Our dealers keep losing steep gardens to men with strimmers. I want a battery robotic lawn mower for banks up to 75%, in every direction, that doesn't scuff the turf when it changes course. It should cut at least 250 mm wide, with the height set by the machine from 30 mm or lower to 60 mm or higher, and move at 0.4 m/s or more. Reckon on a mean draw of 104 W and 2.5 hours a charge, at 25.9 V nominal. One person has to lift it from any side, so 21 kg at most, and it must fit the dock's shelter: 600 x 600 mm, 400 mm high.

It has to work with our boundary wire and our dock: two sprung contacts one above the other, 39 mm apart, centred 135 mm above ground on a 60 mm tongue, 29.4 V and 8 A. It lives outdoors and gets hosed down: IP45. IEC 60335-2-107 applies. I want a stop on top, the blade still within 2 seconds of a stop or a lift, and the machine staying put on the bank afterwards. It should notice obstacles before it touches them. Owners set it up on the machine or by phone.

We'll make 2,000 a year. Parts and assembly should stay under €1,500, and tooling has to pay back in three years. Dealers do the repairs, so a dead drive should be swapped in half an hour with hand tools. We have our usual assembly hall, leak test and small machine shop. Around us are sheet metal and welding firms, moulders, foundries, tube benders, rubber and foam converters, thermoformers, turners, platers, powder coaters, gear cutters, cable makers and board assemblers.

---

**What a 75% bank asks**

A 75% slope is 36.9 degrees. I design for 18.5 kg, or 181 N, so 181 x 0.6 = 109 N pulls downhill and the grass must give a friction coefficient of 0.75. That leaves no grip to waste.

Two driven wheels and castors lose at once. They must hold all 109 N. If they carry 60% of the 145 N that presses on the slope, they need a coefficient of 1.25. Four fixed driven wheels have the grip but turn by dragging their tyres sideways, which tears turf. So all four wheels are driven and all four steer. The body keeps its heading while the wheels turn under it.

**Four equal corners**

The kingpins stand on a 350 mm square. Each leg turns within about 77 mm of its kingpin, and the cutter's guard reaches 158 mm from the centre. The centre to kingpin distance is 247 mm, which leaves 12 mm between them. A much wider cut would push the wheels out.

One corner design serves all four places. That gives 8,000 a year of each casting, gear and rim, enough to pay for dies and moulds that 2,000 would strain.

**Wheel drive**

An even share of the slope is 109 / 4 x 0.07 = 1.9 N m a wheel. The lower pair carries more. With the front or rear downhill and the centre of mass at an estimated 160 mm, each lower wheel bears 61 N, and if it pulls in proportion it needs 61 x 0.75 x 0.07 = 3.2 N m. A 35 W brushless motor with a 60:1 planetary gearhead is rated 3.6 N m, with 7 N m peak. Other headings load the lower rear wheel more, through the rocking beam described below: up to 88 N, which needs 88 x 0.75 x 0.07 = 4.6 N m and draws on the peak. At 65 rpm on a 140 mm tyre it gives 0.48 m/s.

The control therefore limits the heading. On a 50% slope the lowest wheel, with a rear corner straight downhill, bears 54 + 38 x 208 / 350 = 77 N and needs 77 x 0.5 x 0.07 = 2.7 N m, which the motor can hold. Above 50%, read by an accelerometer on the main board, the control keeps the front or rear downhill and sets the course by the wheels alone.

The motor sits inside the wheel, which keeps its mass at axle height. The arm and the can round the motor are die-cast A380. The hub is stainless, in two 6001 bearings behind a lip seal.

**Steering**

The tyre's middle lies only 2.5 mm from the kingpin's axis, so driving hardly turns the leg. What remains is scrub. The most heavily loaded wheel, with 88 N, a coefficient of 0.75 and a contact radius of 30 mm, needs about 2 N m. A 12 W motor with a 60:1 gearhead and an 18 to 60 tooth pair gives 200:1, 90 degrees a second and 4 N m.

The kingpin runs in two 6004 bearings 31 mm apart. At the wheel's 7 N m peak the ground pushes with 100 N, 187 mm below the lower bearing. The upper one then takes 100 x 187 / 31 = 603 N and the lower one 703 N, far below their static rating of about 5,000 N.

The leg turns 165 degrees each way. Since wheels also run backwards, that covers every direction of travel. A lead through the kingpin would twist by 330 degrees, so a 12-circuit slip ring carries it, with two 2 A circuits a phase for the 3.5 A peak.

**Keeping four wheels down**

A stiff frame on four wheels lifts one on uneven ground and loses a quarter of its drive. Springs would let the body lean on a bank. Instead the front beam is bolted fast and the rear beam rocks 4 degrees each way on a 10 mm pin, which is 12 mm at each wheel.

The pin stands 208 mm up. On a cross slope the chassis could only roll about the line from the lower front tyre to that pin. Halfway along, with the tyres turned inboard, that line is 104 mm high and 86 mm to the side. The chassis's centre of mass must stay under 104 + 86 / 0.75 = 219 mm. I estimate 170 mm, so batteries and blade motor sit low.

The pin's height has a price: the side force on the rear tyres tips the beam about it. Across a 75% slope the lower rear wheel bears 36 + 54 x 208 / 350 = 68 N and the upper one only 4 N. With a rear corner straight downhill the lowest wheel bears 54 + 57 x 208 / 350 = 88 N. Both sums let all the weight act through the pin; the rear axle's own weight acts lower, which eases them a little.

Both beams are 40 x 25 x 3 mm aluminium box section, sawn and drilled. A cast beam would need its own die for 2,000 a year, and an open channel would twist under drive forces that act at ground level.

**Cutter and height**

Lifting the whole chassis to set the height would raise the centre of mass on the bank, so only the cutter moves. A 125 W motor drives a four-pointed 290 mm stainless star directly at 3,000 rpm. Its points are ground on both sides, so it can run either way.

The motor sits in a die-cast cup that takes its heat and slides through a wiper seal in the chassis floor. A Tr8 x 2 screw moves it from 25 to 70 mm and holds the height without power. An 80-tooth comb hangs round the blade and ends 4 mm below it, with gaps of about 8 mm between teeth.

**A dry chassis under a loose shell**

The batteries, the power and main boards and the lift's motor lie in a glass-filled polypropylene tub or under its cover, which squeezes a 3 mm silicone cord by 25% under 18 screws. Polypropylene stands hosing and fertiliser, and the glass gives the beams a firm seat.

The ASA hood is a separate shell on four rubber mounts. It sways in a bump and rises 7 mm when lifted, and Hall sensors read both through the closed cover. The machine then hangs on shoulder screws and the mounts' rubber, which needs a pull test. Torn rubber would drop the chassis on someone's feet, so in each mount a slack loop of wire rope links the two plates. I specify it for 500 N, against 19.4 x 9.81 = 190 N for the whole machine, and the pull test must be repeated with the rubber cut. Each side has a handle frame of glass-filled nylon. Where the moulds' halves meet at windows and hinge eyes, faces lean 3.5 degrees. That avoids slides and so saves on tooling.

**Power, sensing and stopping**

The run time needs 104 x 2.5 = 260 Wh. Two 25.9 V packs of 5 Ah would hold 259 Wh, with no reserve for ageing. So each has 7 Ah, from denser cells at a higher price, and together they hold 2 x 7 x 25.9 = 363 Wh. Rated loads add up to 16 A and peaks to 38 A, so the packs share the current through a 20 A fuse each.

Four radars look out through the handle openings. Four coils find the wire, and a touchscreen and a radio module sit under the lid. The charging plates stay dead until the board senses the dock.

The stop cap works two break contacts. They open the power switches and block the blade's drive, whose windings then brake it. Relays short the wheel motors. I leave out friction brakes, which would add four sealed mechanisms to the cost. On a bank that isn't safe: each wheel motor needs a spring-applied brake that holds the mower there without power, which costs money and mass. The can is full, so the arm must make room for it, and its coil needs circuits that the leg's connector doesn't have.

**Assembly and repair**

Each corner is built and tested on the bench, then set on its beam by two dowels and four screws. The tub is filled, closed and leak-tested before the axles go on. The shell comes last, and the ring with the lid closes it.

To change a corner, the dealer frees the stop plug under the lid and lifts off the shell by four screws from below. He unplugs one bus cable, takes off the wheel and undoes four screws.

**Check against the brief**

- 75% slope: torque to be tested with the front or rear downhill, 3.2 against 3.6 N m. With a side downhill the lower rear wheel needs the whole 3.6 N m, with nothing left for rolling before the motor draws on its peak. Missed with a corner pointing downhill: up to 4.6 N m is above the rating, so the mower can't hold that heading for long. Above 50% the control keeps the front or rear downhill and sets the course by the wheels alone. At 19.4 kg that takes 3.2 x 19.4 / 18.5 = 3.4 N m on 75%, and whether the rest covers rolling, the wheel brakes' mass and a heading some degrees off has to be tested. If the brakes bring the mass to the 21 kg limit, it takes 3.2 x 21 / 18.5 = 3.6 N m, which leaves nothing for rolling, and the wheels need a stronger motor. Grip and tilting to be tested, above all at the upper rear wheel, which bears only 4 N across the slope.
- Turf: to be tested.
- Cut: met, 290 mm wide against 250, and 25 to 70 mm high against 30 to 60.
- Speed: met, 0.48 m/s against 0.4.
- Run time of 2.5 h at 104 W: met, 363 / 104 = 3.5 h with new packs, and 2.8 h when they have lost a fifth of their capacity.
- Size: met, 533 x 533 x 333 mm in a shelter of 600 x 600 x 400 mm.
- Mass: to be weighed with the wheel brakes in. I design for 18.5 kg, but the pieces may add up nearer 19.4 kg without them, which leaves the four brakes 21 - 19.4 = 1.6 kg. There is a handle on each side.
- Dock: met. The plates are at 39 mm pitch, 135 mm up, and 39 mm behind the bumper's front, within reach of the 60 mm tongue. Their 10 A fuse carries the dock's 8 A, and its 29.4 V is the full charge of seven cells in series.
- Boundary wire: coils fitted, range to be tested.
- IP45, the standard and the 2 second blade stop: to be tested.
- Staying put after a stop: missed. With shorted motors it creeps at an estimated 0.03 m/s on 75%.
- Obstacles: to be tested.
- Set-up on the machine or by phone: touchscreen and radio fitted, software to be tested.
- Half-hour swap: to be tested.
- Cost: not costed. Equal corners, sawn beams and injection moulds without slides serve it. Before release, quotes must show whether parts and assembly stay under €1,500 and whether the tooling pays back within 3 x 2,000 = 6,000 machines.

One more weak spot: I estimate that the cutter whirls on its rods near 41 Hz, and the blade runs at 50. It passes through that at every start, so vibration needs a test. If it shakes, the 8 mm guide rods must become thick enough to lift the whirl well above 50 Hz.

The wheel brakes are not yet in the model below: no release without them.

design.py (build123d, millimetres) builds the pieces and their assembly, and ends with product, the parts list, where each made piece names the folder of its shop programs. Its other words: bodies: what moves as one, the first standing still; joins: how the copies of a body hold; joints: a tree, each at 0 in the pose drawn; stops: copies that meet at the end of a range; couples: gears, screws, belts and cables; followers: pushed along until they touch; rolls: how it runs on the floor; springs: their two ends; cables: drawn only; order: each copy with the way it comes from, and how far; show: about six seconds of the product at work; along: threaded on before the wire is fixed; slings: cloth or cord fast to two bodies; yearly: how many are made in a year; spec: the ratings, loads, sizes and flows of such a product; drives: what moves each axis; tools: tool points with their payload. Part 1 of 5:

FILE: design.py
"""Square robotic slope mower with four steered and driven wheels."""

import math
from functools import cache

from build123d import *


WIDTH, HEIGHT = 533, 333
KINGPIN_AT = 175  # half of the wheelbase and of the kingpins' track
AXLE_Z = 70
STEER_RANGE = 165  # each way
LEVEL_RANGE = 4  # each way
CUT_HEIGHT, CUT_LOW, CUT_HIGH = 53, 25, 70
DRAFT, RIB_DRAFT, SHUT_OFF = 1.5, 0.6, 3.5  # the last where a mould's halves shut on each other
SEAT_GAP = 0.04  # between curved mouldings that are screwed together
SEAT_GRIP = 0.01  # of a bearing in aluminium, K7
DOWEL_GRIP = 0.025  # of a pin in a reamed hole
SEAL_T = 0.8  # of a sealing washer, squeezed from 1
LEAD_IN, RIB_ROOT = 0.5, 0.5
GLAND_HOLE, PANEL_HOLE, SENSOR_HOLE = 16.5, 12.5, 8.4  # for threads M16, M12 and M8
PILOT = {2.2: 1.7, 2.9: 2.3, 3.5: 2.8, 4.2: 3.3}  # holes for thread-forming screws
CLEAR = {2.2: 2.7, 2.9: 3.4, 3: 3.4, 3.5: 4.2, 4: 4.5, 4.2: 5, 5: 5.5}

# Hood and bumper
HOOD_HALF, HOOD_CORNER, HOOD_EDGE, HOOD_DRAFT = 249.5, 68, 10, 2
HOOD_STRAIGHT = HOOD_HALF - HOOD_CORNER
HOOD_Z, HOOD_TOP, HOOD_CROWN, HOOD_WALL = 229, 318, 6000, 3
HOOD_BRIM, BRIM_Z = 8, 232
APRON_Z, APRON_HALF, APRON_WALL = 196, 258.1, 2.6  # it backs the bumper
STUD_D, STUD_HEAD_D, STUD_HEAD_H, STUD_OUT = 3, 4.6, 1, 4.5
STUD_PITCH, STUDS_A_SIDE = 30, 13
BUMPER_TOP, BUMPER_WIDEST, BUMPER_CREASE, BUMPER_LOW, BUMPER_WALL, CREASE_STEP = 235, 207, 204, 192, 2.7, 0.7
SKIRT_LOW, SKIRT_HALF, SKIRT_FROM, SKIRT_TO = 174, 260, 126, 141

# Handle frames
GRIP_Y, GRIP_HALF, GRIP_FLARE, GRIP_CORNER = 168, 70, 0.2, 22
SILL_Z, SILL_Y, SILL_CORNER, LINING_Z = 255, 231, 10, 301
FRAME_T, FRAME_BAND, FRAME_ROUND = 2.5, 14, 1.2
BAND_PARTING_Z = 262  # from here up the mould's parting leans across the band's edge
BAR_Y, BAR_Z, BAR_W, BAR_RIBS, BAR_RIB_PITCH = 220, 304, 18, 29, 5
FRAME_SCREWS = [(-46, 161), (46, 161), (-87, BAR_Y), (87, BAR_Y)]
SILL_SCREWS = [(-72, 244.5), (72, 244.5)]

# Ring, lid and stop cap
RING_HALF, RING_W, RING_CORNER, RING_T = 120, 20, 55, 3.8
RING_STRAIGHT, RING_SCREW_PITCH = RING_HALF - RING_CORNER, 53
HOOD_GATE = (9, 106.2)  # under the ring
LEDGE_Z, LEDGE_W, PANEL_WALL = 314, 5, 2.4
RECESS_X, RECESS_HALF = 113, 31
LID_HALF, LID_TOP = 98, 325.5
HINGE_X, HINGE_Z, HINGE_Y, HINGE_PIN_D, LID_OPEN = -94.5, 319.8, 62, 2, 96
LUG_W, LUG_R, KNUCKLE_W, LID_NOTCH, HINGE_HOLE = 6, 2.4, 2.7, 2.9, 2.05
LID_RIB_W, LID_RIB_END = 1.3, 80
LID_MAGNET, LID_MAGNET_Z, LID_MAGNET_GAP = (87, 45), 316.6, 1  # a pair keeps the lid shut with 6 N
STRAP_LID_X, STRAP_RING_X, STRAP_Y, STRAP_W, STRAP_T, STRAP_DROP = -40, -14, 90, 7, 0.8, 40  # they check the open lid
CAP_X, CAP_Y, CAP_CORNER, CAP_TRAVEL, CAP_GAP = 57, 70, 6, 4, 1
# The cap has no guide that could jam: it tilts on four loose legs, and a press on any edge still moves its middle by 1.7. The switch has opened by 1
WELL_Z, WELL_WALL, CAP_LEG_D, CAP_LEG_HOLE = 315, 2, 5.8, 7
CAP_LEGS = [(x, y) for x in (-21.5, 21.5) for y in (-28, 28)]
STOP_SWITCH_D, STOP_SWITCH_H, STOP_BUSH_H, PLUNGER_D, PLUNGER_TRAVEL = 16, 13, 9, 6, 5
STOP_CABLE_D, STOP_CLIP_X = 4, -70
SPRING_D, SPRING_WIRE, SPRING_FREE = 22, 1.2, 25

# Shell mounts: they stand by the hood's wall, to take the handles' load, and posts carry the hood's middle
MOUNTS, RESTS = ([(i * x, j * y) for i in (-1, 1) for j in (-1, 1)] for x, y in ((110, 215), (66, 112)))
MOUNT_D, MOUNT_H, MOUNT_Z, PILLAR_D, PILLAR_WALL = 19, 25, 266, 20, 2.5
MOUNT_PLATE, MOUNT_SHOULDER, PILLAR_TOP_T = 3, 10, 3
SHELL_LIFT = MOUNT_SHOULDER - PILLAR_TOP_T
# Hall sensors read magnets through the cover: in two of the posts for bump and lift, and in a post of the lid
SHELL_SENSORS, LID_SENSOR, LID_POST_Z = RESTS[::3], (-10, -48), 298
HALL_W, HALL_D, HALL_H, HALL_LUG = 20, 14, 10, 15

# Tub
TUB_X, TUB_Y, ARCH_R, TUB_CORNER = 132, 212, 90, 14
TUB_Z, RIM_Z, TUB_WALL, FLANGE_T, FLANGE_W = 115, 187, 3, 4, 8
FLOOR_Z = TUB_Z + TUB_WALL
FLANGE_ROUND, CHEEK_ROUND, BOSS_ROUND, CHEEK_Z = 2, 1.5, 1, 124
BOSS_CHEEK_T, BOSS_CHEEK_Z, BOSS_CHEEK_KNEE, BOSS_CHEEK_END, BOSS_CHEEK_TIP = 3, 163, 170, 194, 8  # under the front beam's bosses
SOCKET_RIB_T, SOCKET_RIB_Y, SOCKET_RIB_Z, SOCKET_RIB_FLAT, SOCKET_RIB_REACH, SOCKET_RIB_TIP = 2.2, 50, 131, 8, 45, 2  # at the guide rods' sockets
CORD_D, GROOVE_W, GROOVE_DEPTH, GROOVE_OUT = 3, 3.8, 2.25, 2.5
DECK_X, DECK_HALF = 199, 96
NOSE_X, NOSE_BACK, NOSE_Z, NOSE_HALF, NOSE_FOOT_HALF, NOSE_CORNER = 219, 166, 83, 81, 70, 18
POD_X, POD_Y, POD_Z = 200, 107, 153
CONTACT_Z, CONTACT_PITCH, CONTACT_W, CONTACT_H, CONTACT_T = 135, 39, 80, 21, 1.5
BLOCK_W, BLOCK_H, BLOCK_T, BLOCK_PAD_W = 112, 74, 7, 92
BLOCK_SCREWS = [(x, y) for x in (-51, 51) for y in (-30, 30)]
CONTACT_STUDS = [(x, y * CONTACT_PITCH / 2) for y in (-1, 1) for x in (-31, 31)]
BULKHEAD_GLANDS, BULKHEAD_GLAND_Z = (-15, 15), 150
BOARD_Z, BOARD_T = 128, 1.6
POWER_W, POWER_D, POWER_Y, MAIN_W, MAIN_D, MAIN_Y = 152, 94, 109, 132, 84, -114
POWER_HOLES, MAIN_HOLES = ([(i * (w / 2 - 5), j * (d / 2 - 5)) for i in (-1, 0, 1) for j in (-1, 1)] for w, d in ((POWER_W, POWER_D), (MAIN_W, MAIN_D)))
PACK_W, PACK_D, PACK_H, PACK_Y, PACK_EAR_X, PACK_EAR_Z = 134, 42, 78, 182, 72, 131
# Plugs, from the middle of their boards
POWER_PLUGS = {"left pack": (16, 37), "right pack": (38, 37), "charge plus": (56, 39), "charge minus": (60, 39), "front left": (66, -7), "front right": (66, -26), "rear left": (-66, 4), "rear right": (-66, -22),
               "power link": (56.4, -41), "blade": (18.5, -38), "blade sensors": (39, -41), "stop": (-18, -41), "lift": (-42, -41), "main switch": (-52, 41)}
MAIN_PLUGS = {"main link": (44, 34), "screen": (22, 34), "home": (9, 34), "lid": (-11, 34), "radio": (-26, 34), "rear radar": (-46, 34), "right shell": (-45, -34), "right radar": (-12, -34), "left radar": (12, -34),
              "left shell": (27, -34), "front radar": (43, -34), "rain 1": (59, 19), "rain 2": (59, 21.2), "front left coil": (59, 8), "front right coil": (59, -4), "rear right coil": (-59, 12), "rear left coil": (-59, -4)}
COILS = [(211.5, -93, 165), (211.5, 93, 165), (-110, -62, 127), (-110, 62, 127)]
COIL_H = 10

# Side guards: height, half width and reach of the ribbed face, half width at the back
GUARD_ROWS = [(79, 62, 195, 50), (81, 68, 200, 54), (86, 74, 203.5, 56), (151, 117, 237, 68), (169, 134, 252, 58), (181, 137, 253, 58)]
GUARD_BACK, GUARD_TRAY_Z, GUARD_SEAT_Z, GUARD_WALL = 168, 110, 101, 2.5
GUARD_RIBS, GUARD_RIB_PITCH = 9, 20
GUARD_LAND = [(107, 149), (112.5, 155), (123.5, 183)]  # half width and height of the returns' inner edges
GUARD_SCREWS, GUARD_TOP_SCREWS = [(-38, 184), (38, 184), (0, 186)], [(-60, 243), (60, 243)]

# Cover
COVER_WALL, COVER_ROUND, COVER_FLANGE_T, SHOULDER_Z, TOWER_Z = 2.6, 1.4, 3, 261, 294
WING_HALF, WING_Y, SHOULDER_X, SHOULDER_HALF, TOWER_X, TOWER_Y = 80, 207, 127, 64, 95, 76
POCKET_Y, POCKET_HALF, POCKET_Z = 159, 70, 241
PLINTH_Z, PLINTH_HALF = 273, 38  # the front radar looks over the fairing and its probes
RADARS = [(0, 146, SHOULDER_Z, 0), (0, -146, SHOULDER_Z, 180), (112, 0, PLINTH_Z, -90), (-112, 0, SHOULDER_Z, 90)]
RADAR_W, RADAR_D, RADAR_H, RADAR_LUG = 44, 16, 34, 28
SCREEN_X, SCREEN_W, SCREEN_D = 49, 106, 68
SCREEN_SCREWS = [(SCREEN_X + x, y) for x in (-26, 26) for y in (-59, 59)]
RADIO_AT, RADIO_LUG, RADIO_Z = (-45, 54), 29, TOWER_Z - 10.5
BREATHER_AT, MAIN_SWITCH_AT, MAIN_SWITCH_DEPTH = (-45, -52), (-68, 26), 21
STOP_SOCKET_AT = (-62, -24)
STOP_POSTS, STOP_POST_Z = [(0, -33.5), (0, 33.5)], 312  # they take a blow on the stop cap
BUS_SOCKET_AT = (95, 97)
COVER_PIN_D, COVER_PIN_Y = 4, 35
FAIRING_PROFILE = [(158, 224), (160, 277), (181, 277), (190, 267), (230, 250), (231, 224)]
FAIRING_HALF, FAIRING_SCREW_Y = 68, 75
FAIRING_STEP, FAIRING_STEP_HALF = [(187, 268), (211, 260)], 58
RAIN_PROBES = [(172.5, -7), (172.5, 7)]

# Beams
BEAM_W, BEAM_H, BEAM_WALL, BEAM_CORNER, BEAM_HALF, BEAM_Z = 40, 25, 3, 1, 148, 196
BEAM_TOP, PIVOT_Z = BEAM_Z + BEAM_H, BEAM_Z + BEAM_H / 2
BEAM_BOLTS = [(x, y) for x in (-10, 10) for y in (-89, 89)]
PIVOT_D, BUSH_D, BUSH_FLANGE_T = 10, 12, 1
SADDLE_T, SADDLE_INSIDE, SADDLE_HALF, SADDLE_TOP, SADDLE_LIP = 3, 42.6, 86, 220, 207
SADDLE_BOLTS = [(x, y) for x in (-8, 8) for y in (-38, 38)]

# Steering unit, about its kingpin with +y inboard
CASE_HALF, CASE_END, CASE_CORNER, CASE_WALL, CASE_TOP = 40, 66, 12, 3, 237
NECK_D, NECK_Z, NECK_LAND_D = 50, 173, 37
KINGPIN_BEARING = (20, 42, 12)  # 6004
LOWER_BEARING_Z, UPPER_BEARING_Z = 181, 212
SPACER_D, SPACER_BORE, SPACER_COLLAR_D = 25, 21, 35
KINGPIN_BORE, KINGPIN_TRACK_D, KINGPIN_FLATS, KINGPIN_THREAD, KINGPIN_TIP_D, KINGPIN_TOP = 10, 25, 17, 16, 14, 246.5
KINGPIN_FLANGE_D, KINGPIN_Z, KINGPIN_FLANGE_T, KINGPIN_PCD = 40, 163.5, 6, 31
MODULE, GEAR_TEETH, PINION_TEETH, BACKLASH = 1, 60, 18, 0.12
MOTOR_Y = MODULE * (GEAR_TEETH + PINION_TEETH) / 2
GEAR_Z, GEAR_W, GEAR_HUB_D, HUB_TAPER = 225.5, 8, 26.5, 10
GEAR_TOP = GEAR_Z + GEAR_W
STOP_PIN_D, STOP_PIN_R, PLATE_OPENING_R = 5, 19.5, 23
PLATE_T, MOTOR_SEAT_D, DOWEL_HOLE, STANDOFF_D = 3, 12, 3.05, 4.2
GASKET_W, GASKET_T, GASKET_SQUEEZED = 4, 2, 1.6
PLATE_TOP = CASE_TOP + PLATE_T
CASE_BOLTS = [(x, y) for x in (-10, 10) for y in (54, 70)]
CAP_SCREWS = [(x, y) for x in (-45, 45) for y in (-20, 46)]
CASE_DOWELS, BEAM_DOWELS = [(-43, 13), (43, 13)], [(-14.5, 46), (14.5, 46)]
STEER_MOTOR_D, STEER_MOTOR_H, STEER_SHAFT_D, STEER_SHAFT_FLAT = 37, 45, 6, 2.5
STEER_MOTOR_SCREWS = [(15.5 * math.cos(math.radians(a)), MOTOR_Y + 15.5 * math.sin(math.radians(a))) for a in (0, 60, 120, 180)]
DOME_Z, DOME_TOP, DOME_EAVES, DOME_WALL = PLATE_TOP + GASKET_SQUEEZED, 294, 277, 2.2
DOME_GLAND_Y, DOME_GLAND_Z = 4, 277
SLIP_RING_D, SLIP_RING_H, SLIP_ROTOR_D, SLIP_ROTOR_OUT = 12.4, 20, 5, 10
ENCODER_MAGNET_D, ENCODER_MAGNET_H = 22, 6  # 45 mT at the chip, over its rim
CORNER_BOARD, CORNER_BOARD_R, CORNER_BOARD_Z = (-35.5, -35.5, 35.5, 62), 8, 249
CORNER_BOARD_HOLES = [(0, 0, SLIP_RING_D + 0.1), (0, MOTOR_Y, STEER_MOTOR_D + 2)]
CORNER_PLUGS = {"wheel": (16, 11), "steering": (-30, -14.5), "bus": (0, -28)}
STANDOFFS = [(x, y) for x in (-29.5, 29.5) for y in (-29.5, 14.5)]

# Leg; y runs along the axle, inboard from the kingpin
ARM_W, ARM_FOOT_Z, ARM_TOP, ARM_UNDER = 55, 43, 166, 146
ARM_OUT, ARM_SEAM, ARM_IN, ARM_END = -73, -54, -51, 25
ARM_KNEE_Z, ARM_EDGE, ARM_WALL, ARM_COVER_WALL, ARM_CABLE_HOLE = 122, 5, 3, 2, 16
PLUG_SLOT_W, PLUG_SLOT_Y = 12, -12  # under the kingpin's flange, where the slip ring's plug turns into the arm's tunnel
DISC_D, DISC_Y, DISC_PCD, DISC_PILOT_D, DISC_PILOT_Y = 68, -44, 60, 50, -49.2
DRIVE_GASKET_T, DRIVE_GASKET_SQUEEZED, WHEEL_CABLE_D = 1.5, 1.2, 4
ARM_COVER_SCREWS, ARM_BOSS_Y = [(x, z) for z in (110, 137) for x in (-14.5, 14.5)], -57  # above the drive, so that the cover comes off alone
CONNECTOR_D, CONNECTOR_Y, CONNECTOR_Z, CONNECTOR_TOP = 9, -62.5, 90, 130
# Inside the wheel
DRIVE_D, DRIVE_TAIL, DRIVE_FACE, DRIVE_PCD, DRIVE_HEX = 42, -45, 13, 35, 7
HUB_BEARING = (12, 28, 8)  # 6001
INNER_BEARING_Y, OUTER_BEARING_Y, CAN_END, CAN_LAND_D = 19, 30, 43.5, 24
HUB_START, HUB_TRACK_D, HUB_HEX, HUB_CORNERS_D, HUB_HEX_Y, HUB_END = 16, 15, 17, 19.2, 44, 50
# Wheel
RIM_R, RIM_WALL, RIM_LIP_R, RIM_LIP_ROUND, RIM_START, RIM_END = 44, 2.4, 46.5, 1, -48, 41
WEB_Y, WHEEL_CAP_D, WHEEL_CAP_Y, WHEEL_CAP_TOP = 49.3, 46, 56.5, 61
TYRE_R, TYRE_W, TYRE_Y, TREAD, TYRE_WALL, TYRE_PITCHES = AXLE_Z, 86, -2.5, 4.5, 2, 14

BLADE_D, BLADE_T, BLADE_PILOT, BLADE_PCD, BLADE_BEVEL = 290, 2, 20, 36, 25
BLADE_HUB_D, BLADE_HUB_TOP, BLADE_SHAFT_D, BLADE_KEY = 48, 79, 10, 3
SHIELD_R, SHIELD_TOP, SHIELD_RIM_Z, SHIELD_WALL, SHIELD_EYE_D = 153.6, 87, 61, 2.5, 44
SHIELD_RIBS, SHIELD_RIB_W, SHIELD_RIB_H = 16, 1.8, 7
COMB_R, COMB_Z, COMB_TEETH, TOOTH_W, TOOTH_D = 158.2, 49, 80, 4, 7
CUP_R, CUP_Z, CUP_FLOOR, CUP_TOP, CUP_BORE, CUP_TRACK_TOP = 35, 93, 3.5, 178, 65.6, 156
FOOT_PCD, FOOT_D, SPIGOT_D = 58, 10, 7.4
BLADE_MOTOR_D, BLADE_MOTOR_H, BLADE_MOTOR_PILOT, BLADE_MOTOR_PCD = 57, 80, 25, 39
MOTOR_RING_BORE, MOTOR_RING_CORD, RING_GROOVE_W, RING_GROOVE_DEPTH = 48, 2, 2.7, 1.5  # for an O-ring 48 x 2
RODS, ROD_D = [(-30, -45), (-30, 45)], 8  # the first guides the carrier, the second only keeps it from turning
GUIDE_BOSS_D, GUIDE_BUSH_D, GUIDE_BUSH_H, GUIDE_SLOT = 16, 10, 10, (8.15, 9.6, 3)
SOCKET_Z, BRIDGE_Z, BRIDGE_T = 133, 222, 3
LEAD_AT, LEAD_D, LEAD, LEAD_SEAT_Z = (-52, 0), 8, 2, 128
LEAD_JOURNAL_D, THRUST_T, LEAD_PLAY = 4, 0.6, 0.3
LEAD_NUT_SCREWS = [(LEAD_AT[0], y) for y in (-10, 10)]
LIFT_MOTOR_SCREWS = [(LEAD_AT[0], y) for y in (-8.5, 8.5)]
HOME_AT = (-8, -57)
WIPER_D, WIPER_H, WIPER_SEAT_D = 80, 7, 86


# ---------------------------------------------------------------- sketches and features that the pieces share


def tan(degrees):
    return math.tan(math.radians(degrees))


def polar(r, degrees):
    return r * math.cos(math.radians(degrees)), r * math.sin(math.radians(degrees))


def circle_of(diameter, count=4, start=45):
    return [polar(diameter / 2, start + 360 * k / count) for k in range(count)]


def turned_by(points, degrees):
    c, s = polar(1, degrees)
    return [(x * c - y * s, x * s + y * c) for x, y in points]


def four_sides(points):
    return [p for a in (0, 90, 180, 270) for p in turned_by(points, a)]


def four_corners(points):
    return [(i * x, j * y) for x, y in points for i in (-1, 1) for j in (-1, 1)]


def shifted(points, dx, dy):
    return [(x + dx, y + dy) for x, y in points]


def outline(corners):
    """A polygon; a third number at a corner is its radius."""
    area = sum(a[0] * b[1] - a[1] * b[0] for a, b in zip(corners, [*corners[1:], corners[0]]))
    with BuildSketch() as sketch:
        Polygon(*[c[:2] for c in corners[:: 1 if area > 0 else -1]], align=None)
        for x, y, radius in (c for c in corners if len(c) > 2):
            fillet(sketch.vertices().sort_by_distance((x, y, 0))[0], radius)
    return sketch.sketch


def panel(w, d, radius=0, at=(0, 0)):
    with BuildSketch() as sketch:
        with Locations(at):
            RectangleRounded(w, d, radius) if radius else Rectangle(w, d)
    return sketch.sketch


def span(x0, x1, y0, y1, radius=0):
    return panel(x1 - x0, y1 - y0, radius, ((x0 + x1) / 2, (y0 + y1) / 2))


def hexagon(across_flats):
    return outline(circle_of(across_flats / math.cos(math.pi / 6), 6, 0))


def links(width, *pairs):
    """Round-ended bars between pairs of points."""
    with BuildSketch() as sketch:
        for a, b in pairs:
            with Locations(((a[0] + b[0]) / 2, (a[1] + b[1]) / 2)):
                SlotCenterToCenter(math.dist(a, b), width, rotation=math.degrees(math.atan2(b[1] - a[1], b[0] - a[0])))
    return sketch.sketch


def prism(sketch, start, end, draft=0, mode=Mode.ADD, on=Plane.XY):
    """Extrudes the sketch between two levels of a plane; with draft it narrows toward the end."""
    way = on.z_dir * (1 if end > start else -1)
    faces = [f if f.normal_at().dot(way) > 0 else -f for f in (on.offset(start).location * sketch).faces()]
    return extrude(faces, amount=abs(end - start), taper=draft, mode=mode)


def pocket(sketch, start, end, draft=0, on=Plane.XY):
    return prism(sketch, start, end, draft, Mode.SUBTRACT, on)


def posts(places, d, start, end, draft=0, mode=Mode.ADD, on=Plane.XY):
    """Round bosses between two levels; with draft they narrow toward the end."""
    way, height = on.z_dir * (1 if end > start else -1), abs(end - start)
    planes = [Plane(on.from_local_coords((x, y, start)), x_dir=on.x_dir, z_dir=way) for x, y in places]
    with Locations(*planes):
        if draft:
            Cone(d / 2, d / 2 - height * tan(draft), height, align=(Align.CENTER, Align.CENTER, Align.MIN), mode=mode)
        else:
            Cylinder(d / 2, height, align=(Align.CENTER, Align.CENTER, Align.MIN), mode=mode)


def bores(places, d, start, end, draft=0, on=Plane.XY):
    posts(places, d, start, end, draft, Mode.SUBTRACT, on)


def lead_in(places, d, level, way, size=LEAD_IN):
    """Chamfers the mouths of holes that run up (1) or down (-1) from a level."""
    bores(places, d + 2 * size, level, level + way * 2 * size, 45)


def lathe(profile, mode=Mode.ADD):
    """Revolves (radius, z) corners about the z axis."""
    return revolve(Plane.XZ.location * outline(profile), Axis.Z, mode=mode)


def sector(profile, middle, arc, mode=Mode.ADD):
    revolve(Rot(0, 0, middle - arc / 2) * Plane.XZ.location * outline(profile), Axis.Z, arc, mode=mode)


def groove(floor_d, shaft_d, start, width):
    lathe([(floor_d / 2, start), (shaft_d / 2 + 2, start), (shaft_d / 2 + 2, start + width), (floor_d / 2, start + width)], Mode.SUBTRACT)


def ball(top, radius, mode=Mode.INTERSECT):
    """A crown: the cap of a sphere that reaches up to top. Its pole lies on its side, clear of the piece."""
    with Locations((0, 0, top - radius)):
        Sphere(radius, rotation=(0, 90, 0), mode=mode)


def top_face(part):
    return max(part.faces(), key=lambda f: f.center().Z)


def creases(part, inside=True):
    """The sharp inside corners of a body, or its sharp outside edges."""
    first, found = {}, []
    for face in part.faces():
        for edge in face.edges():
            normal = face.normal_at(edge @ 0.5)
            turn = normal.cross(first.setdefault(edge, normal)).dot(edge % 0.5)
            if (-turn if inside else turn) > 0.2:
                found.append(edge)
    return ShapeList(found)


def at_level(edges, z, within=0.01):
    return edges.filter_by(lambda e: all(abs((e @ t).Z - z) < within for t in (0, 0.5, 1)))


AXIS = [(0, 0)]
UP, DOWN, FORWARD, BACK = (0, 0, 1), (0, 0, -1), (1, 0, 0), (-1, 0, 0)
ALONG_Y = Plane(origin=(0, 0, 0), x_dir=(1, 0, 0), z_dir=(0, -1, 0))  # (x, z); its levels are -y
ALONG_X = Plane.YZ  # (y, z); its levels are x


# ---------------------------------------------------------------- shell


def crown_z(x, y, top=HOOD_TOP):
    return top - (x * x + y * y) / (2 * HOOD_CROWN)


def hood_plan(half):
    return panel(2 * half, 2 * half, HOOD_CORNER + half - HOOD_HALF)


def ring_plan(half):
    return panel(2 * half, 2 * half, half - RING_STRAIGHT)


@cache
def hood_body(grow=0, below=0):
    """The hood's outer form, grown all round."""
    with BuildPart() as body:
        prism(hood_plan(HOOD_HALF + grow + below * tan(HOOD_DRAFT)), HOOD_Z - below, HOOD_TOP + 10, HOOD_DRAFT)
        ball(HOOD_TOP + grow, HOOD_CROWN + grow)
        fillet(top_face(body).edges(), HOOD_EDGE + grow)
    return body.part


@cache
def grip_opening(grow=0):
    """The opening of the +y handle, grown all round."""
    near, far = GRIP_Y - grow, 300
    half = lambda y: GRIP_HALF + grow + GRIP_FLARE * (y - GRIP_Y)
    corner = GRIP_CORNER + grow
    with BuildPart() as body:
        prism(outline([(-half(near), near, corner), (half(near), near, corner), (half(far), far, corner), (-half(far), far, corner)]), HOOD_TOP + 4, SILL_Z - grow, RIB_DRAFT)
        fillet(body.faces().sort_by(Axis.Z)[0].edges(), SILL_CORNER + grow)
    return body.part


@cache
def behind_lining(reach=SILL_Y):
    """The hand's room under the frame's lining and behind its sill."""
    with BuildPart() as body:
        prism(outline([(100, LINING_Z), (reach - 1, LINING_Z), (reach + 3.5, HOOD_Z - 10), (100, HOOD_Z - 10)]), -150, 150, on=ALONG_X)
    return body.part


def wall_y(z, grow=0):
    return HOOD_HALF + grow - (z - HOOD_Z) * tan(HOOD_DRAFT)


def behind_shut_off(y, z):
    """All that lies inboard of a face through (y, z), which leans so that a mould's halves can shut on it."""
    with BuildPart() as body:
        prism(outline([(100, HOOD_Z), *[(y - (level - z) * tan(SHUT_OFF), level) for level in (HOOD_Z, HEIGHT)], (100, HEIGHT)]), -150, 150, on=ALONG_X)
    return body.part


@cache
def window_lip(width):
    """Inside the hood a lip runs round each handle's window, and leans more than the wall."""
    foot = SILL_Z - 2 * FRAME_T
    with BuildPart() as body:
        add(grip_opening(FRAME_T + width))
        add(behind_shut_off(wall_y(foot, -HOOD_WALL - 0.3), foot), mode=Mode.SUBTRACT)
        add(hood_body(-HOOD_WALL / 2), mode=Mode.INTERSECT)
    return body.part


@cache
def recess_body(grow=0):
    with BuildPart() as body:
        prism(span(70, RECESS_X + grow, -RECESS_HALF - grow, RECESS_HALF + grow, 12 + grow), HOOD_TOP + RING_T, LEDGE_Z - grow, 15)
    return body.part


STUD_R = HOOD_CORNER + STUD_OUT
STUDS = four_sides([((k - (STUDS_A_SIDE - 1) / 2) * STUD_PITCH, HOOD_HALF + STUD_OUT) for k in range(STUDS_A_SIDE)] + shifted([polar(STUD_R, a) for a in (22.5, 45, 67.5)], HOOD_STRAIGHT, HOOD_STRAIGHT))
RING_MID = RING_HALF - RING_W / 2 + 0.5
RING_SCREWS = [p for p in four_sides([(k * RING_SCREW_PITCH, RING_MID) for k in (-1, 0, 1)] + shifted([polar(RING_MID - RING_STRAIGHT, 45)], RING_STRAIGHT, RING_STRAIGHT)) if p[0] < RING_MID - 1 or abs(p[1]) > 1]
MOUNT_TOP, SHELL_MAGNET_Z = MOUNT_Z + MOUNT_H, SHOULDER_Z + 0.5
frame_seat = lambda x, y: round(crown_z(x, y) + FRAME_T - 0.9, 1)
ring_seat = lambda x, y: round(crown_z(x, y) + RING_T - 1.2, 1)


@cache
def behind_apron():
    with BuildPart() as body:
        prism(hood_plan(APRON_HALF - APRON_WALL), APRON_Z, HOOD_Z, 1)
    return body.part


@cache
def hood_moulding():
    """The hood without its studs."""
    with BuildPart() as hood:
        add(hood_body())
        prism(hood_plan(APRON_HALF), APRON_Z, BRIM_Z, 1)
        add([hood_body(-HOOD_WALL, 1), behind_apron()], mode=Mode.SUBTRACT)
        for x, y in four_sides(FRAME_SCREWS):
            posts([(x, y)], 7, crown_z(x, y) - 1, crown_z(x, y) - 12, RIB_DRAFT)
        posts(four_sides(SILL_SCREWS), 7.4, SILL_Z, SILL_Z - 14, RIB_DRAFT)
        posts(RING_SCREWS, 5.4, HOOD_TOP - 3, HOOD_TOP - 11, RIB_DRAFT)
        # Bosses of the mounts, each ribbed to the wall, and the posts under the ring
        with BuildPart() as ribs:
            for x, y in MOUNTS:
                prism(span(x - 0.85, x + 0.85, *sorted((math.copysign(GRIP_Y, y), math.copysign(HOOD_HALF, y)))), HOOD_TOP, MOUNT_TOP + 1, 0.5)
            reach = MOUNTS[-1][1] - 3
            pocket(outline([(-reach, MOUNT_TOP), (reach, MOUNT_TOP), (GRIP_Y, HOOD_TOP - 2), (-GRIP_Y, HOOD_TOP - 2)]), -HOOD_HALF, HOOD_HALF, on=ALONG_X)
            add(hood_body(-HOOD_WALL / 2), mode=Mode.INTERSECT)
        posts(MOUNTS, 11.4, crown_z(*MOUNTS[0]) - 1.5, MOUNT_TOP, RIB_DRAFT)
        bores(MOUNTS, 6, MOUNT_TOP, MOUNT_TOP + 8)
        bores(MOUNTS, 5.6, MOUNT_TOP + 8, MOUNT_TOP + 18, 1)
        posts(RESTS, 12, HOOD_TOP - 3, SHOULDER_Z, RIB_DRAFT)
        bores(RESTS, 7.8, SHOULDER_Z, HOOD_TOP - 4.5, RIB_DRAFT)
        bores(SHELL_SENSORS, 8.1, SHOULDER_Z, SHELL_MAGNET_Z + 3)
        with PolarLocations(0, 4):
            add(window_lip(FRAME_T))
            add(grip_opening(FRAME_T + SEAT_GAP), mode=Mode.SUBTRACT)
        # The windows' outer edges clear the radius under each frame's band
        fillet(hood.edges(Select.NEW).filter_by(lambda e: hood_body().shell().distance_to(e @ 0.5) < 0.01), FRAME_ROUND + 0.2)
        pocket(ring_plan(RING_HALF - RING_W + PANEL_WALL + 1), HOOD_TOP + 1, HOOD_TOP - 6, SHUT_OFF)
        add(recess_body(PANEL_WALL + 1), mode=Mode.SUBTRACT)
        for x, y in four_sides(FRAME_SCREWS):
            bores([(x, y)], PILOT[2.9], HOOD_TOP, crown_z(x, y) - 10)
        bores(four_sides(SILL_SCREWS), PILOT[2.9], SILL_Z, SILL_Z - 12)
        bores(RING_SCREWS, PILOT[2.2], HOOD_TOP, HOOD_TOP - 9.4)
    return hood.part


def make_hood():
    with BuildPart() as hood:
        add(hood_moulding())
        # Studs through the bumper, heat-staked
        posts(STUDS, STUD_D, BRIM_Z, BUMPER_TOP - STUD_HEAD_H)
        posts(STUDS, STUD_HEAD_D, BUMPER_TOP - STUD_HEAD_H, BUMPER_TOP)
    return hood.part


def skirt_gap():
    """Between the corner skirts, seen from a side."""
    low = SKIRT_LOW - 10
    return outline([(-SKIRT_TO - 8, low), (-SKIRT_FROM, BUMPER_LOW, 12), (SKIRT_FROM, BUMPER_LOW, 12), (SKIRT_TO + 8, low)])


def bumper_section(inside=False):
    """A barrel with a crease, from the centre outward; or the room behind it, down to its lower lip."""
    wide, w, lip = WIDTH / 2, BUMPER_WALL, HOOD_HALF + 0.6
    with BuildSketch() as section:
        with BuildLine():
            Polyline((lip, BRIM_Z), (HOOD_HALF + HOOD_BRIM + 0.2, BRIM_Z))
            ThreePointArc((HOOD_HALF + HOOD_BRIM + 0.2, BRIM_Z), (wide - w, BUMPER_WIDEST), (SKIRT_HALF - w, SKIRT_LOW + 0.8))
            if inside:
                Polyline((SKIRT_HALF - w, SKIRT_LOW + 0.8), (lip, SKIRT_LOW + 0.8), (lip, BRIM_Z))
            else:
                Line((SKIRT_HALF - w, SKIRT_LOW + 0.8), (SKIRT_HALF, SKIRT_LOW))
                RadiusArc((SKIRT_HALF, SKIRT_LOW), (wide - CREASE_STEP, BUMPER_CREASE - 1), -90)
                Polyline((wide - CREASE_STEP, BUMPER_CREASE - 1), (wide, BUMPER_CREASE), (wide, BUMPER_WIDEST))
                shoulder = JernArc((wide, BUMPER_WIDEST), (0, 1), 60, 25)
                TangentArc((HOOD_HALF + HOOD_BRIM, BUMPER_TOP), shoulder @ 1, tangent=(1, 0))
                Polyline((HOOD_HALF + HOOD_BRIM, BUMPER_TOP), (lip, BUMPER_TOP), (lip, BRIM_Z))
        make_face()
    return section.sketch


def round_the_hood(section):
    with BuildPart() as quarter:
        start = (Pos(0, HOOD_STRAIGHT) * Plane.XZ.location * section).face()
        extrude(start, 2 * HOOD_STRAIGHT, dir=(0, -1, 0))
        revolve(start, Axis((HOOD_STRAIGHT, HOOD_STRAIGHT, 0), UP), 90)
    with BuildPart() as band:
        with PolarLocations(0, 4):
            add(quarter.part)
    return band.part


def make_bumper():
    with BuildPart() as bumper:
        add(round_the_hood(bumper_section()))
        for plane in (ALONG_X, ALONG_Y):
            pocket(skirt_gap(), -WIDTH, WIDTH, on=plane)
        bores(STUDS, STUD_D + 0.3, BRIM_Z, BUMPER_TOP)
        bores(STUDS, STUD_HEAD_D + 0.2, BUMPER_TOP - STUD_HEAD_H, BUMPER_TOP)
    return bumper.part


@cache
def bar_hollow():
    with BuildPart() as body:
        prism(panel(158, BAR_W - 6, 3, (0, BAR_Y)), BAR_Z - 1, crown_z(79, BAR_Y) - 0.5, DRAFT)
        fillet(top_face(body).edges(), FRAME_ROUND)
    return body.part


def band_bevels():
    """Outboard of the parting, each upright edge of the band has a bevel of half a millimetre at most, which is its draft."""

    def section(z, side):
        y = wall_y(BAND_PARTING_Z, FRAME_T) - (z - BAND_PARTING_Z) * tan(SHUT_OFF)
        x = GRIP_HALF + FRAME_BAND + GRIP_FLARE * (y - GRIP_Y) - (HOOD_TOP + 4 - z) * tan(RIB_DRAFT) * math.hypot(1, GRIP_FLARE)
        return Pos(0, 0, z) * outline([(side * (x + 4 * GRIP_FLARE), y - 4), (side * (x + 4), y), (side * (x - 4 * GRIP_FLARE), y + 4)])

    with BuildPart() as body:
        for side in (-1, 1):
            loft([section(z, side) for z in (SILL_Z, HOOD_TOP)], ruled=True)
    return body.part


def make_handle_frame():
    with BuildPart() as band:
        add(grip_opening(FRAME_BAND))
        add(hood_body(SEAT_GAP, 1), mode=Mode.SUBTRACT)
    with BuildPart() as bar:
        prism(panel(200, BAR_W, at=(0, BAR_Y)), BAR_Z, HOOD_TOP + 4, DRAFT)
        # Serrations for the fingers
        posts([((k - (BAR_RIBS - 1) / 2) * BAR_RIB_PITCH, BAR_Y - BAR_W / 2 + 0.4) for k in range(BAR_RIBS)], 3.2, BAR_Z, HOOD_TOP - 4, DRAFT)
        add(grip_opening(FRAME_T / 2), mode=Mode.INTERSECT)
    with BuildPart() as frame:
        add(grip_opening(FRAME_T))
        add(band.part)
        fillet(creases(frame.part), FRAME_ROUND)
        add([behind_lining(), grip_opening()], mode=Mode.SUBTRACT)
        add(bar.part)
        add(hood_body(FRAME_T), mode=Mode.INTERSECT)
        add([bar_hollow(), band_bevels()], mode=Mode.SUBTRACT)
        for x, y in FRAME_SCREWS:
            bores([(x, y)], 6.4, frame_seat(x, y), HOOD_TOP + 4)
        bores(FRAME_SCREWS, CLEAR[2.9], HOOD_TOP - 8, HOOD_TOP + 4)
        bores(SILL_SCREWS, 6.4, SILL_Z - 0.6, SILL_Z + 4)
        bores(SILL_SCREWS, CLEAR[2.9], SILL_Z - 4, SILL_Z)
    return frame.part


def eye_half(way):
    """Half of a lug's eye is open upward and half downward, so that the mould needs no slide."""
    with BuildPart() as body:
        prism(links(HINGE_PIN_D + 0.2, ((HINGE_X, HINGE_Z), (HINGE_X, HINGE_Z + way * 10))), -RING_HALF, RING_HALF, on=ALONG_Y)
        prism(hinge_wedge(0, 2 * HINGE_Y), -RING_HALF, 0, mode=Mode.SUBTRACT if way > 0 else Mode.INTERSECT, on=ALONG_X)
    return body.part


def hinge_wedge(y, width):
    """A section across the hinge whose sides lean for the mould; it has this width at the pin."""
    return outline([(y + side * (width / 2 - rise * tan(SHUT_OFF)), HINGE_Z + rise) for side, rise in ((-1, -12), (1, -12), (1, 12), (-1, 12))])


@cache
def hinge_lugs():
    with BuildPart() as lugs:
        for y in (-HINGE_Y, HINGE_Y):
            with BuildPart() as lug:
                prism(panel(2 * LUG_R + 0.2, 2 * LUG_W, at=(HINGE_X, y)), LEDGE_Z - PANEL_WALL, HINGE_Z + LUG_R, RIB_DRAFT)
                fillet(top_face(lug).edges().filter_by(Axis.Y), LUG_R - 0.2)
                prism(hinge_wedge(y, LUG_W - 0.2), -RING_HALF, 0, mode=Mode.INTERSECT, on=ALONG_X)
    return lugs.part


STRAP_Z = LEDGE_Z - PANEL_WALL
LID_STRAP_SCREWS, RING_STRAP_SCREWS = ([(x, -STRAP_Y), (x, STRAP_Y)] for x in (STRAP_LID_X, STRAP_RING_X))


def make_ring():
    inner, low = RING_HALF - RING_W, LEDGE_Z - PANEL_WALL
    with BuildPart() as ring:
        prism(ring_plan(RING_HALF), HOOD_TOP - 4, HOOD_TOP + RING_T + 1, 6)
        ball(HOOD_TOP + RING_T, HOOD_CROWN)
        fillet(top_face(ring).edges(), 1.5)
        ball(HOOD_TOP + SEAT_GAP, HOOD_CROWN + SEAT_GAP, Mode.SUBTRACT)
        prism(ring_plan(inner + PANEL_WALL), HOOD_TOP + 1, low, DRAFT)
        with BuildPart() as scoop:
            add(recess_body(PANEL_WALL))
            prism(span(inner, RING_HALF, -60, 60), low, HOOD_TOP + 0.5, mode=Mode.INTERSECT)
        pocket(ring_plan(inner), HOOD_TOP + RING_T, LEDGE_Z, DRAFT)
        pocket(ring_plan(inner + 2.6), HOOD_TOP + RING_T + 0.2, HOOD_TOP + 0.6, 42)
        add(recess_body(), mode=Mode.SUBTRACT)
        # The lid lies on a ledge, which ends short of the hinge
        pocket(ring_plan(inner - LEDGE_W), LEDGE_Z, low)
        with BuildPart(mode=Mode.SUBTRACT):
            prism(ring_plan(inner - 0.5), low, LEDGE_Z)
            prism(span(-RING_HALF, -RING_STRAIGHT - 5, -RING_HALF, RING_HALF), low, LEDGE_Z, mode=Mode.INTERSECT)
        for y in (-HINGE_Y, HINGE_Y):
            prism(span(-inner - 1, HINGE_X - 1.6, y - LUG_W / 2, y + LUG_W / 2), low, LEDGE_Z + 1, RIB_DRAFT)
        with BuildPart():
            add(hinge_lugs())
            add([eye_half(1), eye_half(-1)], mode=Mode.SUBTRACT)
        # Tabs of the ledge carry the straps and the lid's catch
        for x, y in RING_STRAP_SCREWS:
            prism(panel(20, 12, 2, (x, y + math.copysign(2, y))), low, LEDGE_Z)
        posts(RING_STRAP_SCREWS, 7, LEDGE_Z, LEDGE_Z + 8, DRAFT)
        bores(RING_STRAP_SCREWS, PILOT[2.9], low, low + 9.3)
        prism(panel(18, 14, 2, (LID_MAGNET[0] + 2, LID_MAGNET[1])), low, LEDGE_Z)
        posts([LID_MAGNET], 12, LEDGE_Z, LID_MAGNET_Z, DRAFT)
        bores([LID_MAGNET], 8.1, LID_MAGNET_Z - 3, LID_MAGNET_Z)
        bores([HOOD_GATE], 7, HOOD_TOP - 2, HOOD_TOP, DRAFT)  # room for the hood's gate
        for x, y in RING_SCREWS:
            bores([(x, y)], 4.8, ring_seat(x, y), HOOD_TOP + 5)
        bores(RING_SCREWS, CLEAR[2.2], HOOD_TOP - 3, HOOD_TOP + 5)
    return ring.part


@cache
def lid_body(grow=0):
    with BuildPart() as body:
        prism(ring_plan(LID_HALF + grow), LEDGE_Z + min(grow, 0), LID_TOP + 1, DRAFT)
        ball(LID_TOP + grow, HOOD_CROWN)
        fillet(top_face(body).edges(), 3 + grow)
    return body.part


def cap_plan(grow=0):
    return panel(CAP_X + 2 * grow, CAP_Y + 2 * grow, CAP_CORNER + grow)


WELL_FOOT, CAP_UNDER = WELL_Z - WELL_WALL, HEIGHT - PANEL_WALL


@cache
def lid_notches():
    """In the skirt: one for a finger, and one for each lug of the ring. Their backs lean, outside the lid."""
    with BuildPart() as notches:
        prism(outline([(-24, LEDGE_Z), (-20, LEDGE_Z + 4), (20, LEDGE_Z + 4), (24, LEDGE_Z)]), LID_HALF - 4, LID_HALF + 1, on=ALONG_X)
        prism(ring_plan(LID_HALF + 0.9), LEDGE_Z, LID_TOP, 2 * SHUT_OFF, Mode.INTERSECT)
        half = LUG_W / 2 + 0.3 + (HINGE_Z + LID_NOTCH - LEDGE_Z) * tan(SHUT_OFF)
        for y in (-HINGE_Y, HINGE_Y):
            prism(span(-LID_HALF - 1.5, HINGE_X + 4.5, y - half, y + half), LEDGE_Z, HINGE_Z + LID_NOTCH, SHUT_OFF)
    return notches.part


@cache
def lid_moulding():
    wall, fork, catch = 2, LUG_W / 2 + 0.4, LID_MAGNET_Z + LID_MAGNET_GAP
    with BuildPart() as lid:
        add(lid_body())
        add(lid_body(-wall), mode=Mode.SUBTRACT)
        # The stop cap's well
        with BuildPart() as well:
            prism(cap_plan(CAP_GAP + WELL_WALL), LID_TOP - 1, WELL_FOOT, RIB_DRAFT)
            fillet(at_level(well.edges(), WELL_FOOT), WELL_WALL + RIB_ROOT)
        pocket(cap_plan(CAP_GAP), LID_TOP + 1, WELL_Z, RIB_DRAFT)
        fillet(at_level(creases(lid.part), WELL_Z), RIB_ROOT)  # small, so that the cap's skirt lands clear of it
        fillet(creases(lid.part), WELL_WALL / 2)
        # A seat for the cap's spring, two fins that grip the switch's lead, a rib from each knuckle, and bosses for the straps and two magnets
        posts(AXIS, SPRING_D + 3.4, WELL_Z, WELL_Z + 2)
        for y in (-1, 1):
            prism(panel(8, LID_RIB_W, 0.5, (STOP_CLIP_X, y * (STOP_CABLE_D + LID_RIB_W) / 2)), LID_TOP - 1.5, LEDGE_Z, RIB_DRAFT)
        for rib in (y + side * (fork + KNUCKLE_W / 2) for y in (-HINGE_Y, HINGE_Y) for side in (-1, 1)):
            prism(links(LID_RIB_W, ((HINGE_X + 1.5, rib), (LID_RIB_END, rib))), HINGE_Z + 3.9, HINGE_Z - 2, RIB_DRAFT)
        posts([LID_SENSOR], 11.4, LID_TOP - 1.5, LID_POST_Z, RIB_DRAFT)
        posts(LID_STRAP_SCREWS, 7, LID_TOP - wall, STRAP_Z, DRAFT)
        posts([LID_MAGNET], 12, LID_TOP - wall, catch, DRAFT)
        fillet(creases(lid.part), RIB_ROOT)
        # Knuckles each side of the ring's lugs
        for y in (-HINGE_Y, HINGE_Y):
            prism(span(-LID_HALF + 1.4, HINGE_X + 3.2, y - fork - KNUCKLE_W, y + fork + KNUCKLE_W), HINGE_Z + 3.6, HINGE_Z - 3, RIB_DRAFT)
        add(lid_notches(), mode=Mode.SUBTRACT)
        # In the well, holes for the cap's legs and its switch, and drains
        bores(AXIS, SPRING_D + 0.8, WELL_Z, WELL_Z + 2)
        bores(AXIS, PANEL_HOLE, WELL_FOOT, WELL_Z)
        bores(CAP_LEGS, CAP_LEG_HOLE, WELL_FOOT, WELL_Z)
        bores([(-20, 0), (20, 0)], 3, WELL_FOOT, WELL_Z)
        # Seats of the magnets for the lid's sensor and its catch, and the straps' pilot holes
        bores([LID_SENSOR], 8.1, LID_POST_Z, LID_POST_Z + 3)
        bores([LID_SENSOR], 7.6, LID_POST_Z + 3, LID_TOP - 2.3, RIB_DRAFT)
        bores([LID_MAGNET], 8.1, catch, catch + 3)
        bores([LID_MAGNET], 6.8, catch + 3, catch + 5)
        bores(LID_STRAP_SCREWS, PILOT[2.9], STRAP_Z, STRAP_Z + 10.5)
    return lid.part

def make_lid():
    with BuildPart() as lid:
        add(lid_moulding())
        bores([(HINGE_X, HINGE_Z)], HINGE_HOLE, -LID_HALF, LID_HALF, on=ALONG_Y)
    return lid.part


def make_stop_cap():
    with BuildPart() as cap:
        prism(cap_plan(), WELL_Z + CAP_TRAVEL, HEIGHT, DRAFT)
        fillet(top_face(cap).edges(), 2.5)
        pocket(cap_plan(-2), WELL_Z + CAP_TRAVEL, CAP_UNDER, DRAFT)
        fillet(creases(cap.part), PANEL_WALL / 2)
        # Washers on its legs keep it in, and a ring seats its spring
        posts(CAP_LEGS, CAP_LEG_D, CAP_UNDER, WELL_FOOT, RIB_DRAFT)
        posts(AXIS, SPRING_D + 3.4, CAP_UNDER, CAP_UNDER - 2)
        fillet(creases(cap.part), RIB_ROOT)
        bores(CAP_LEGS, PILOT[2.9], WELL_FOOT, CAP_UNDER - 0.5, RIB_DRAFT)
        bores(AXIS, SPRING_D + 0.8, CAP_UNDER, CAP_UNDER - 2)
    return cap.part


def make_stop_spring():
    with BuildPart() as spring:
        posts(AXIS, SPRING_D, 0, CAP_UNDER - WELL_Z)
        bores(AXIS, SPRING_D - 2 * SPRING_WIRE, 0, CAP_UNDER - WELL_Z)
    return spring.part


# ---------------------------------------------------------------- chassis


@cache
def tub_plan(grow=0):
    """A cross with a wheel arch in each corner."""
    with BuildSketch() as plan:
        Rectangle(2 * (TUB_X + grow), 2 * (TUB_Y + grow))
        with Locations(*four_corners([(KINGPIN_AT, KINGPIN_AT)])):
            Circle(ARCH_R - grow, mode=Mode.SUBTRACT)
        with Locations(*four_corners([(KINGPIN_AT, KINGPIN_AT + ARCH_R)])):
            Rectangle(2 * (ARCH_R - grow), 2 * ARCH_R, mode=Mode.SUBTRACT)
        fillet([v for v in plan.vertices() if abs(v.X) > TUB_X + grow - 0.1 or abs(v.Y) > TUB_Y + grow - 0.1], TUB_CORNER + grow)
    return plan.sketch


EAR_OUT, EAR_D = 10, 10
COVER_SCREWS = four_corners([(36, TUB_Y + EAR_OUT), *shifted([polar(TUB_CORNER + EAR_OUT, 45)], KINGPIN_AT - ARCH_R - TUB_CORNER, TUB_Y - TUB_CORNER),
                             *shifted([polar(ARCH_R - EAR_OUT, 215)], KINGPIN_AT, KINGPIN_AT), (TUB_X + EAR_OUT, 70)]) + [(-TUB_X - EAR_OUT, 0), (TUB_X + EAR_OUT, 0)]
FLANGE_Z = RIM_Z - FLANGE_T
COVER_PINS = [(TUB_X + EAR_OUT, COVER_PIN_Y), (-TUB_X - EAR_OUT, COVER_PIN_Y)]
BOARD_BOSSES = shifted(POWER_HOLES, 0, POWER_Y) + shifted(MAIN_HOLES, 0, MAIN_Y)
PACK_BOSSES = four_corners([(PACK_EAR_X, PACK_Y)])
GUARD_BOSSES, GUARD_TABS = (screws + turned_by(screws, 180) for screws in (GUARD_SCREWS, GUARD_TOP_SCREWS))
TUB_CORNERS = four_corners([(KINGPIN_AT - ARCH_R - TUB_CORNER, TUB_Y - TUB_CORNER)])
WIPER_SCREWS = circle_of(WIPER_SEAT_D, 3, 30)
FRONT_BOLTS = shifted(BEAM_BOLTS, KINGPIN_AT, 0)
REAR_BOLTS = shifted(SADDLE_BOLTS, -KINGPIN_AT, 0)
# The drafted faces that carry the contact block and the two glands
NOSE_FACE = Plane((NOSE_X, 0, CONTACT_Z), x_dir=(0, 1, 0), z_dir=(1, 0, -tan(DRAFT)))
BULKHEAD = Plane((TUB_X - (RIM_Z - BULKHEAD_GLAND_Z) * tan(DRAFT), 0, BULKHEAD_GLAND_Z), x_dir=(0, 1, 0), z_dir=(1, 0, -tan(DRAFT)))


@cache
def tub_body(grow=0, above=0):
    with BuildPart() as body:
        prism(tub_plan(grow + above * tan(DRAFT)), RIM_Z + above, TUB_Z - grow, DRAFT)
        fillet(body.faces().sort_by(Axis.Z)[0].edges(), 5 + grow)
    return body.part


@cache
def nose_body(grow=0):
    """The bucket behind the contact block."""
    top, low = RIM_Z - grow, NOSE_Z - grow
    front = lambda z: NOSE_X + grow + (z - CONTACT_Z) * tan(DRAFT)
    half = lambda z: NOSE_FOOT_HALF + grow + (NOSE_HALF - NOSE_FOOT_HALF) * (z - NOSE_Z) / (RIM_Z - NOSE_Z)
    with BuildPart() as body:
        prism(outline([(-half(top), top), (-half(low), low, NOSE_CORNER + grow), (half(low), low, NOSE_CORNER + grow), (half(top), top)]), NOSE_BACK - 5, NOSE_X + 5, on=ALONG_X)
        prism(outline([(NOSE_BACK - grow, top), (NOSE_BACK - grow + 2, low), (front(low), low), (front(top), top)]), -POD_Y, POD_Y, mode=Mode.INTERSECT, on=ALONG_Y)
        fillet(creases(body.part, False).filter_by_position(Axis.Z, 0, top - 1), 1.5 * TUB_WALL + grow)
    return body.part


@cache
def pod_bodies(grow=0):
    """A pod for a boundary coil at each side of the nose."""
    with BuildPart() as body:
        for side in (-1, 1):
            with BuildPart() as pod:
                prism(span(POD_X - grow, NOSE_X + 4 + grow, *sorted((side * (64 - grow), side * (POD_Y + grow))), 6 + grow), RIM_Z - grow, POD_Z - grow, DRAFT)
                fillet(pod.faces().sort_by(Axis.Z)[0].edges(), 4.5 + grow)
    return body.part


def under_flange(part):
    return creases(part).filter_by_position(Axis.Z, 0, FLANGE_Z + 0.1)
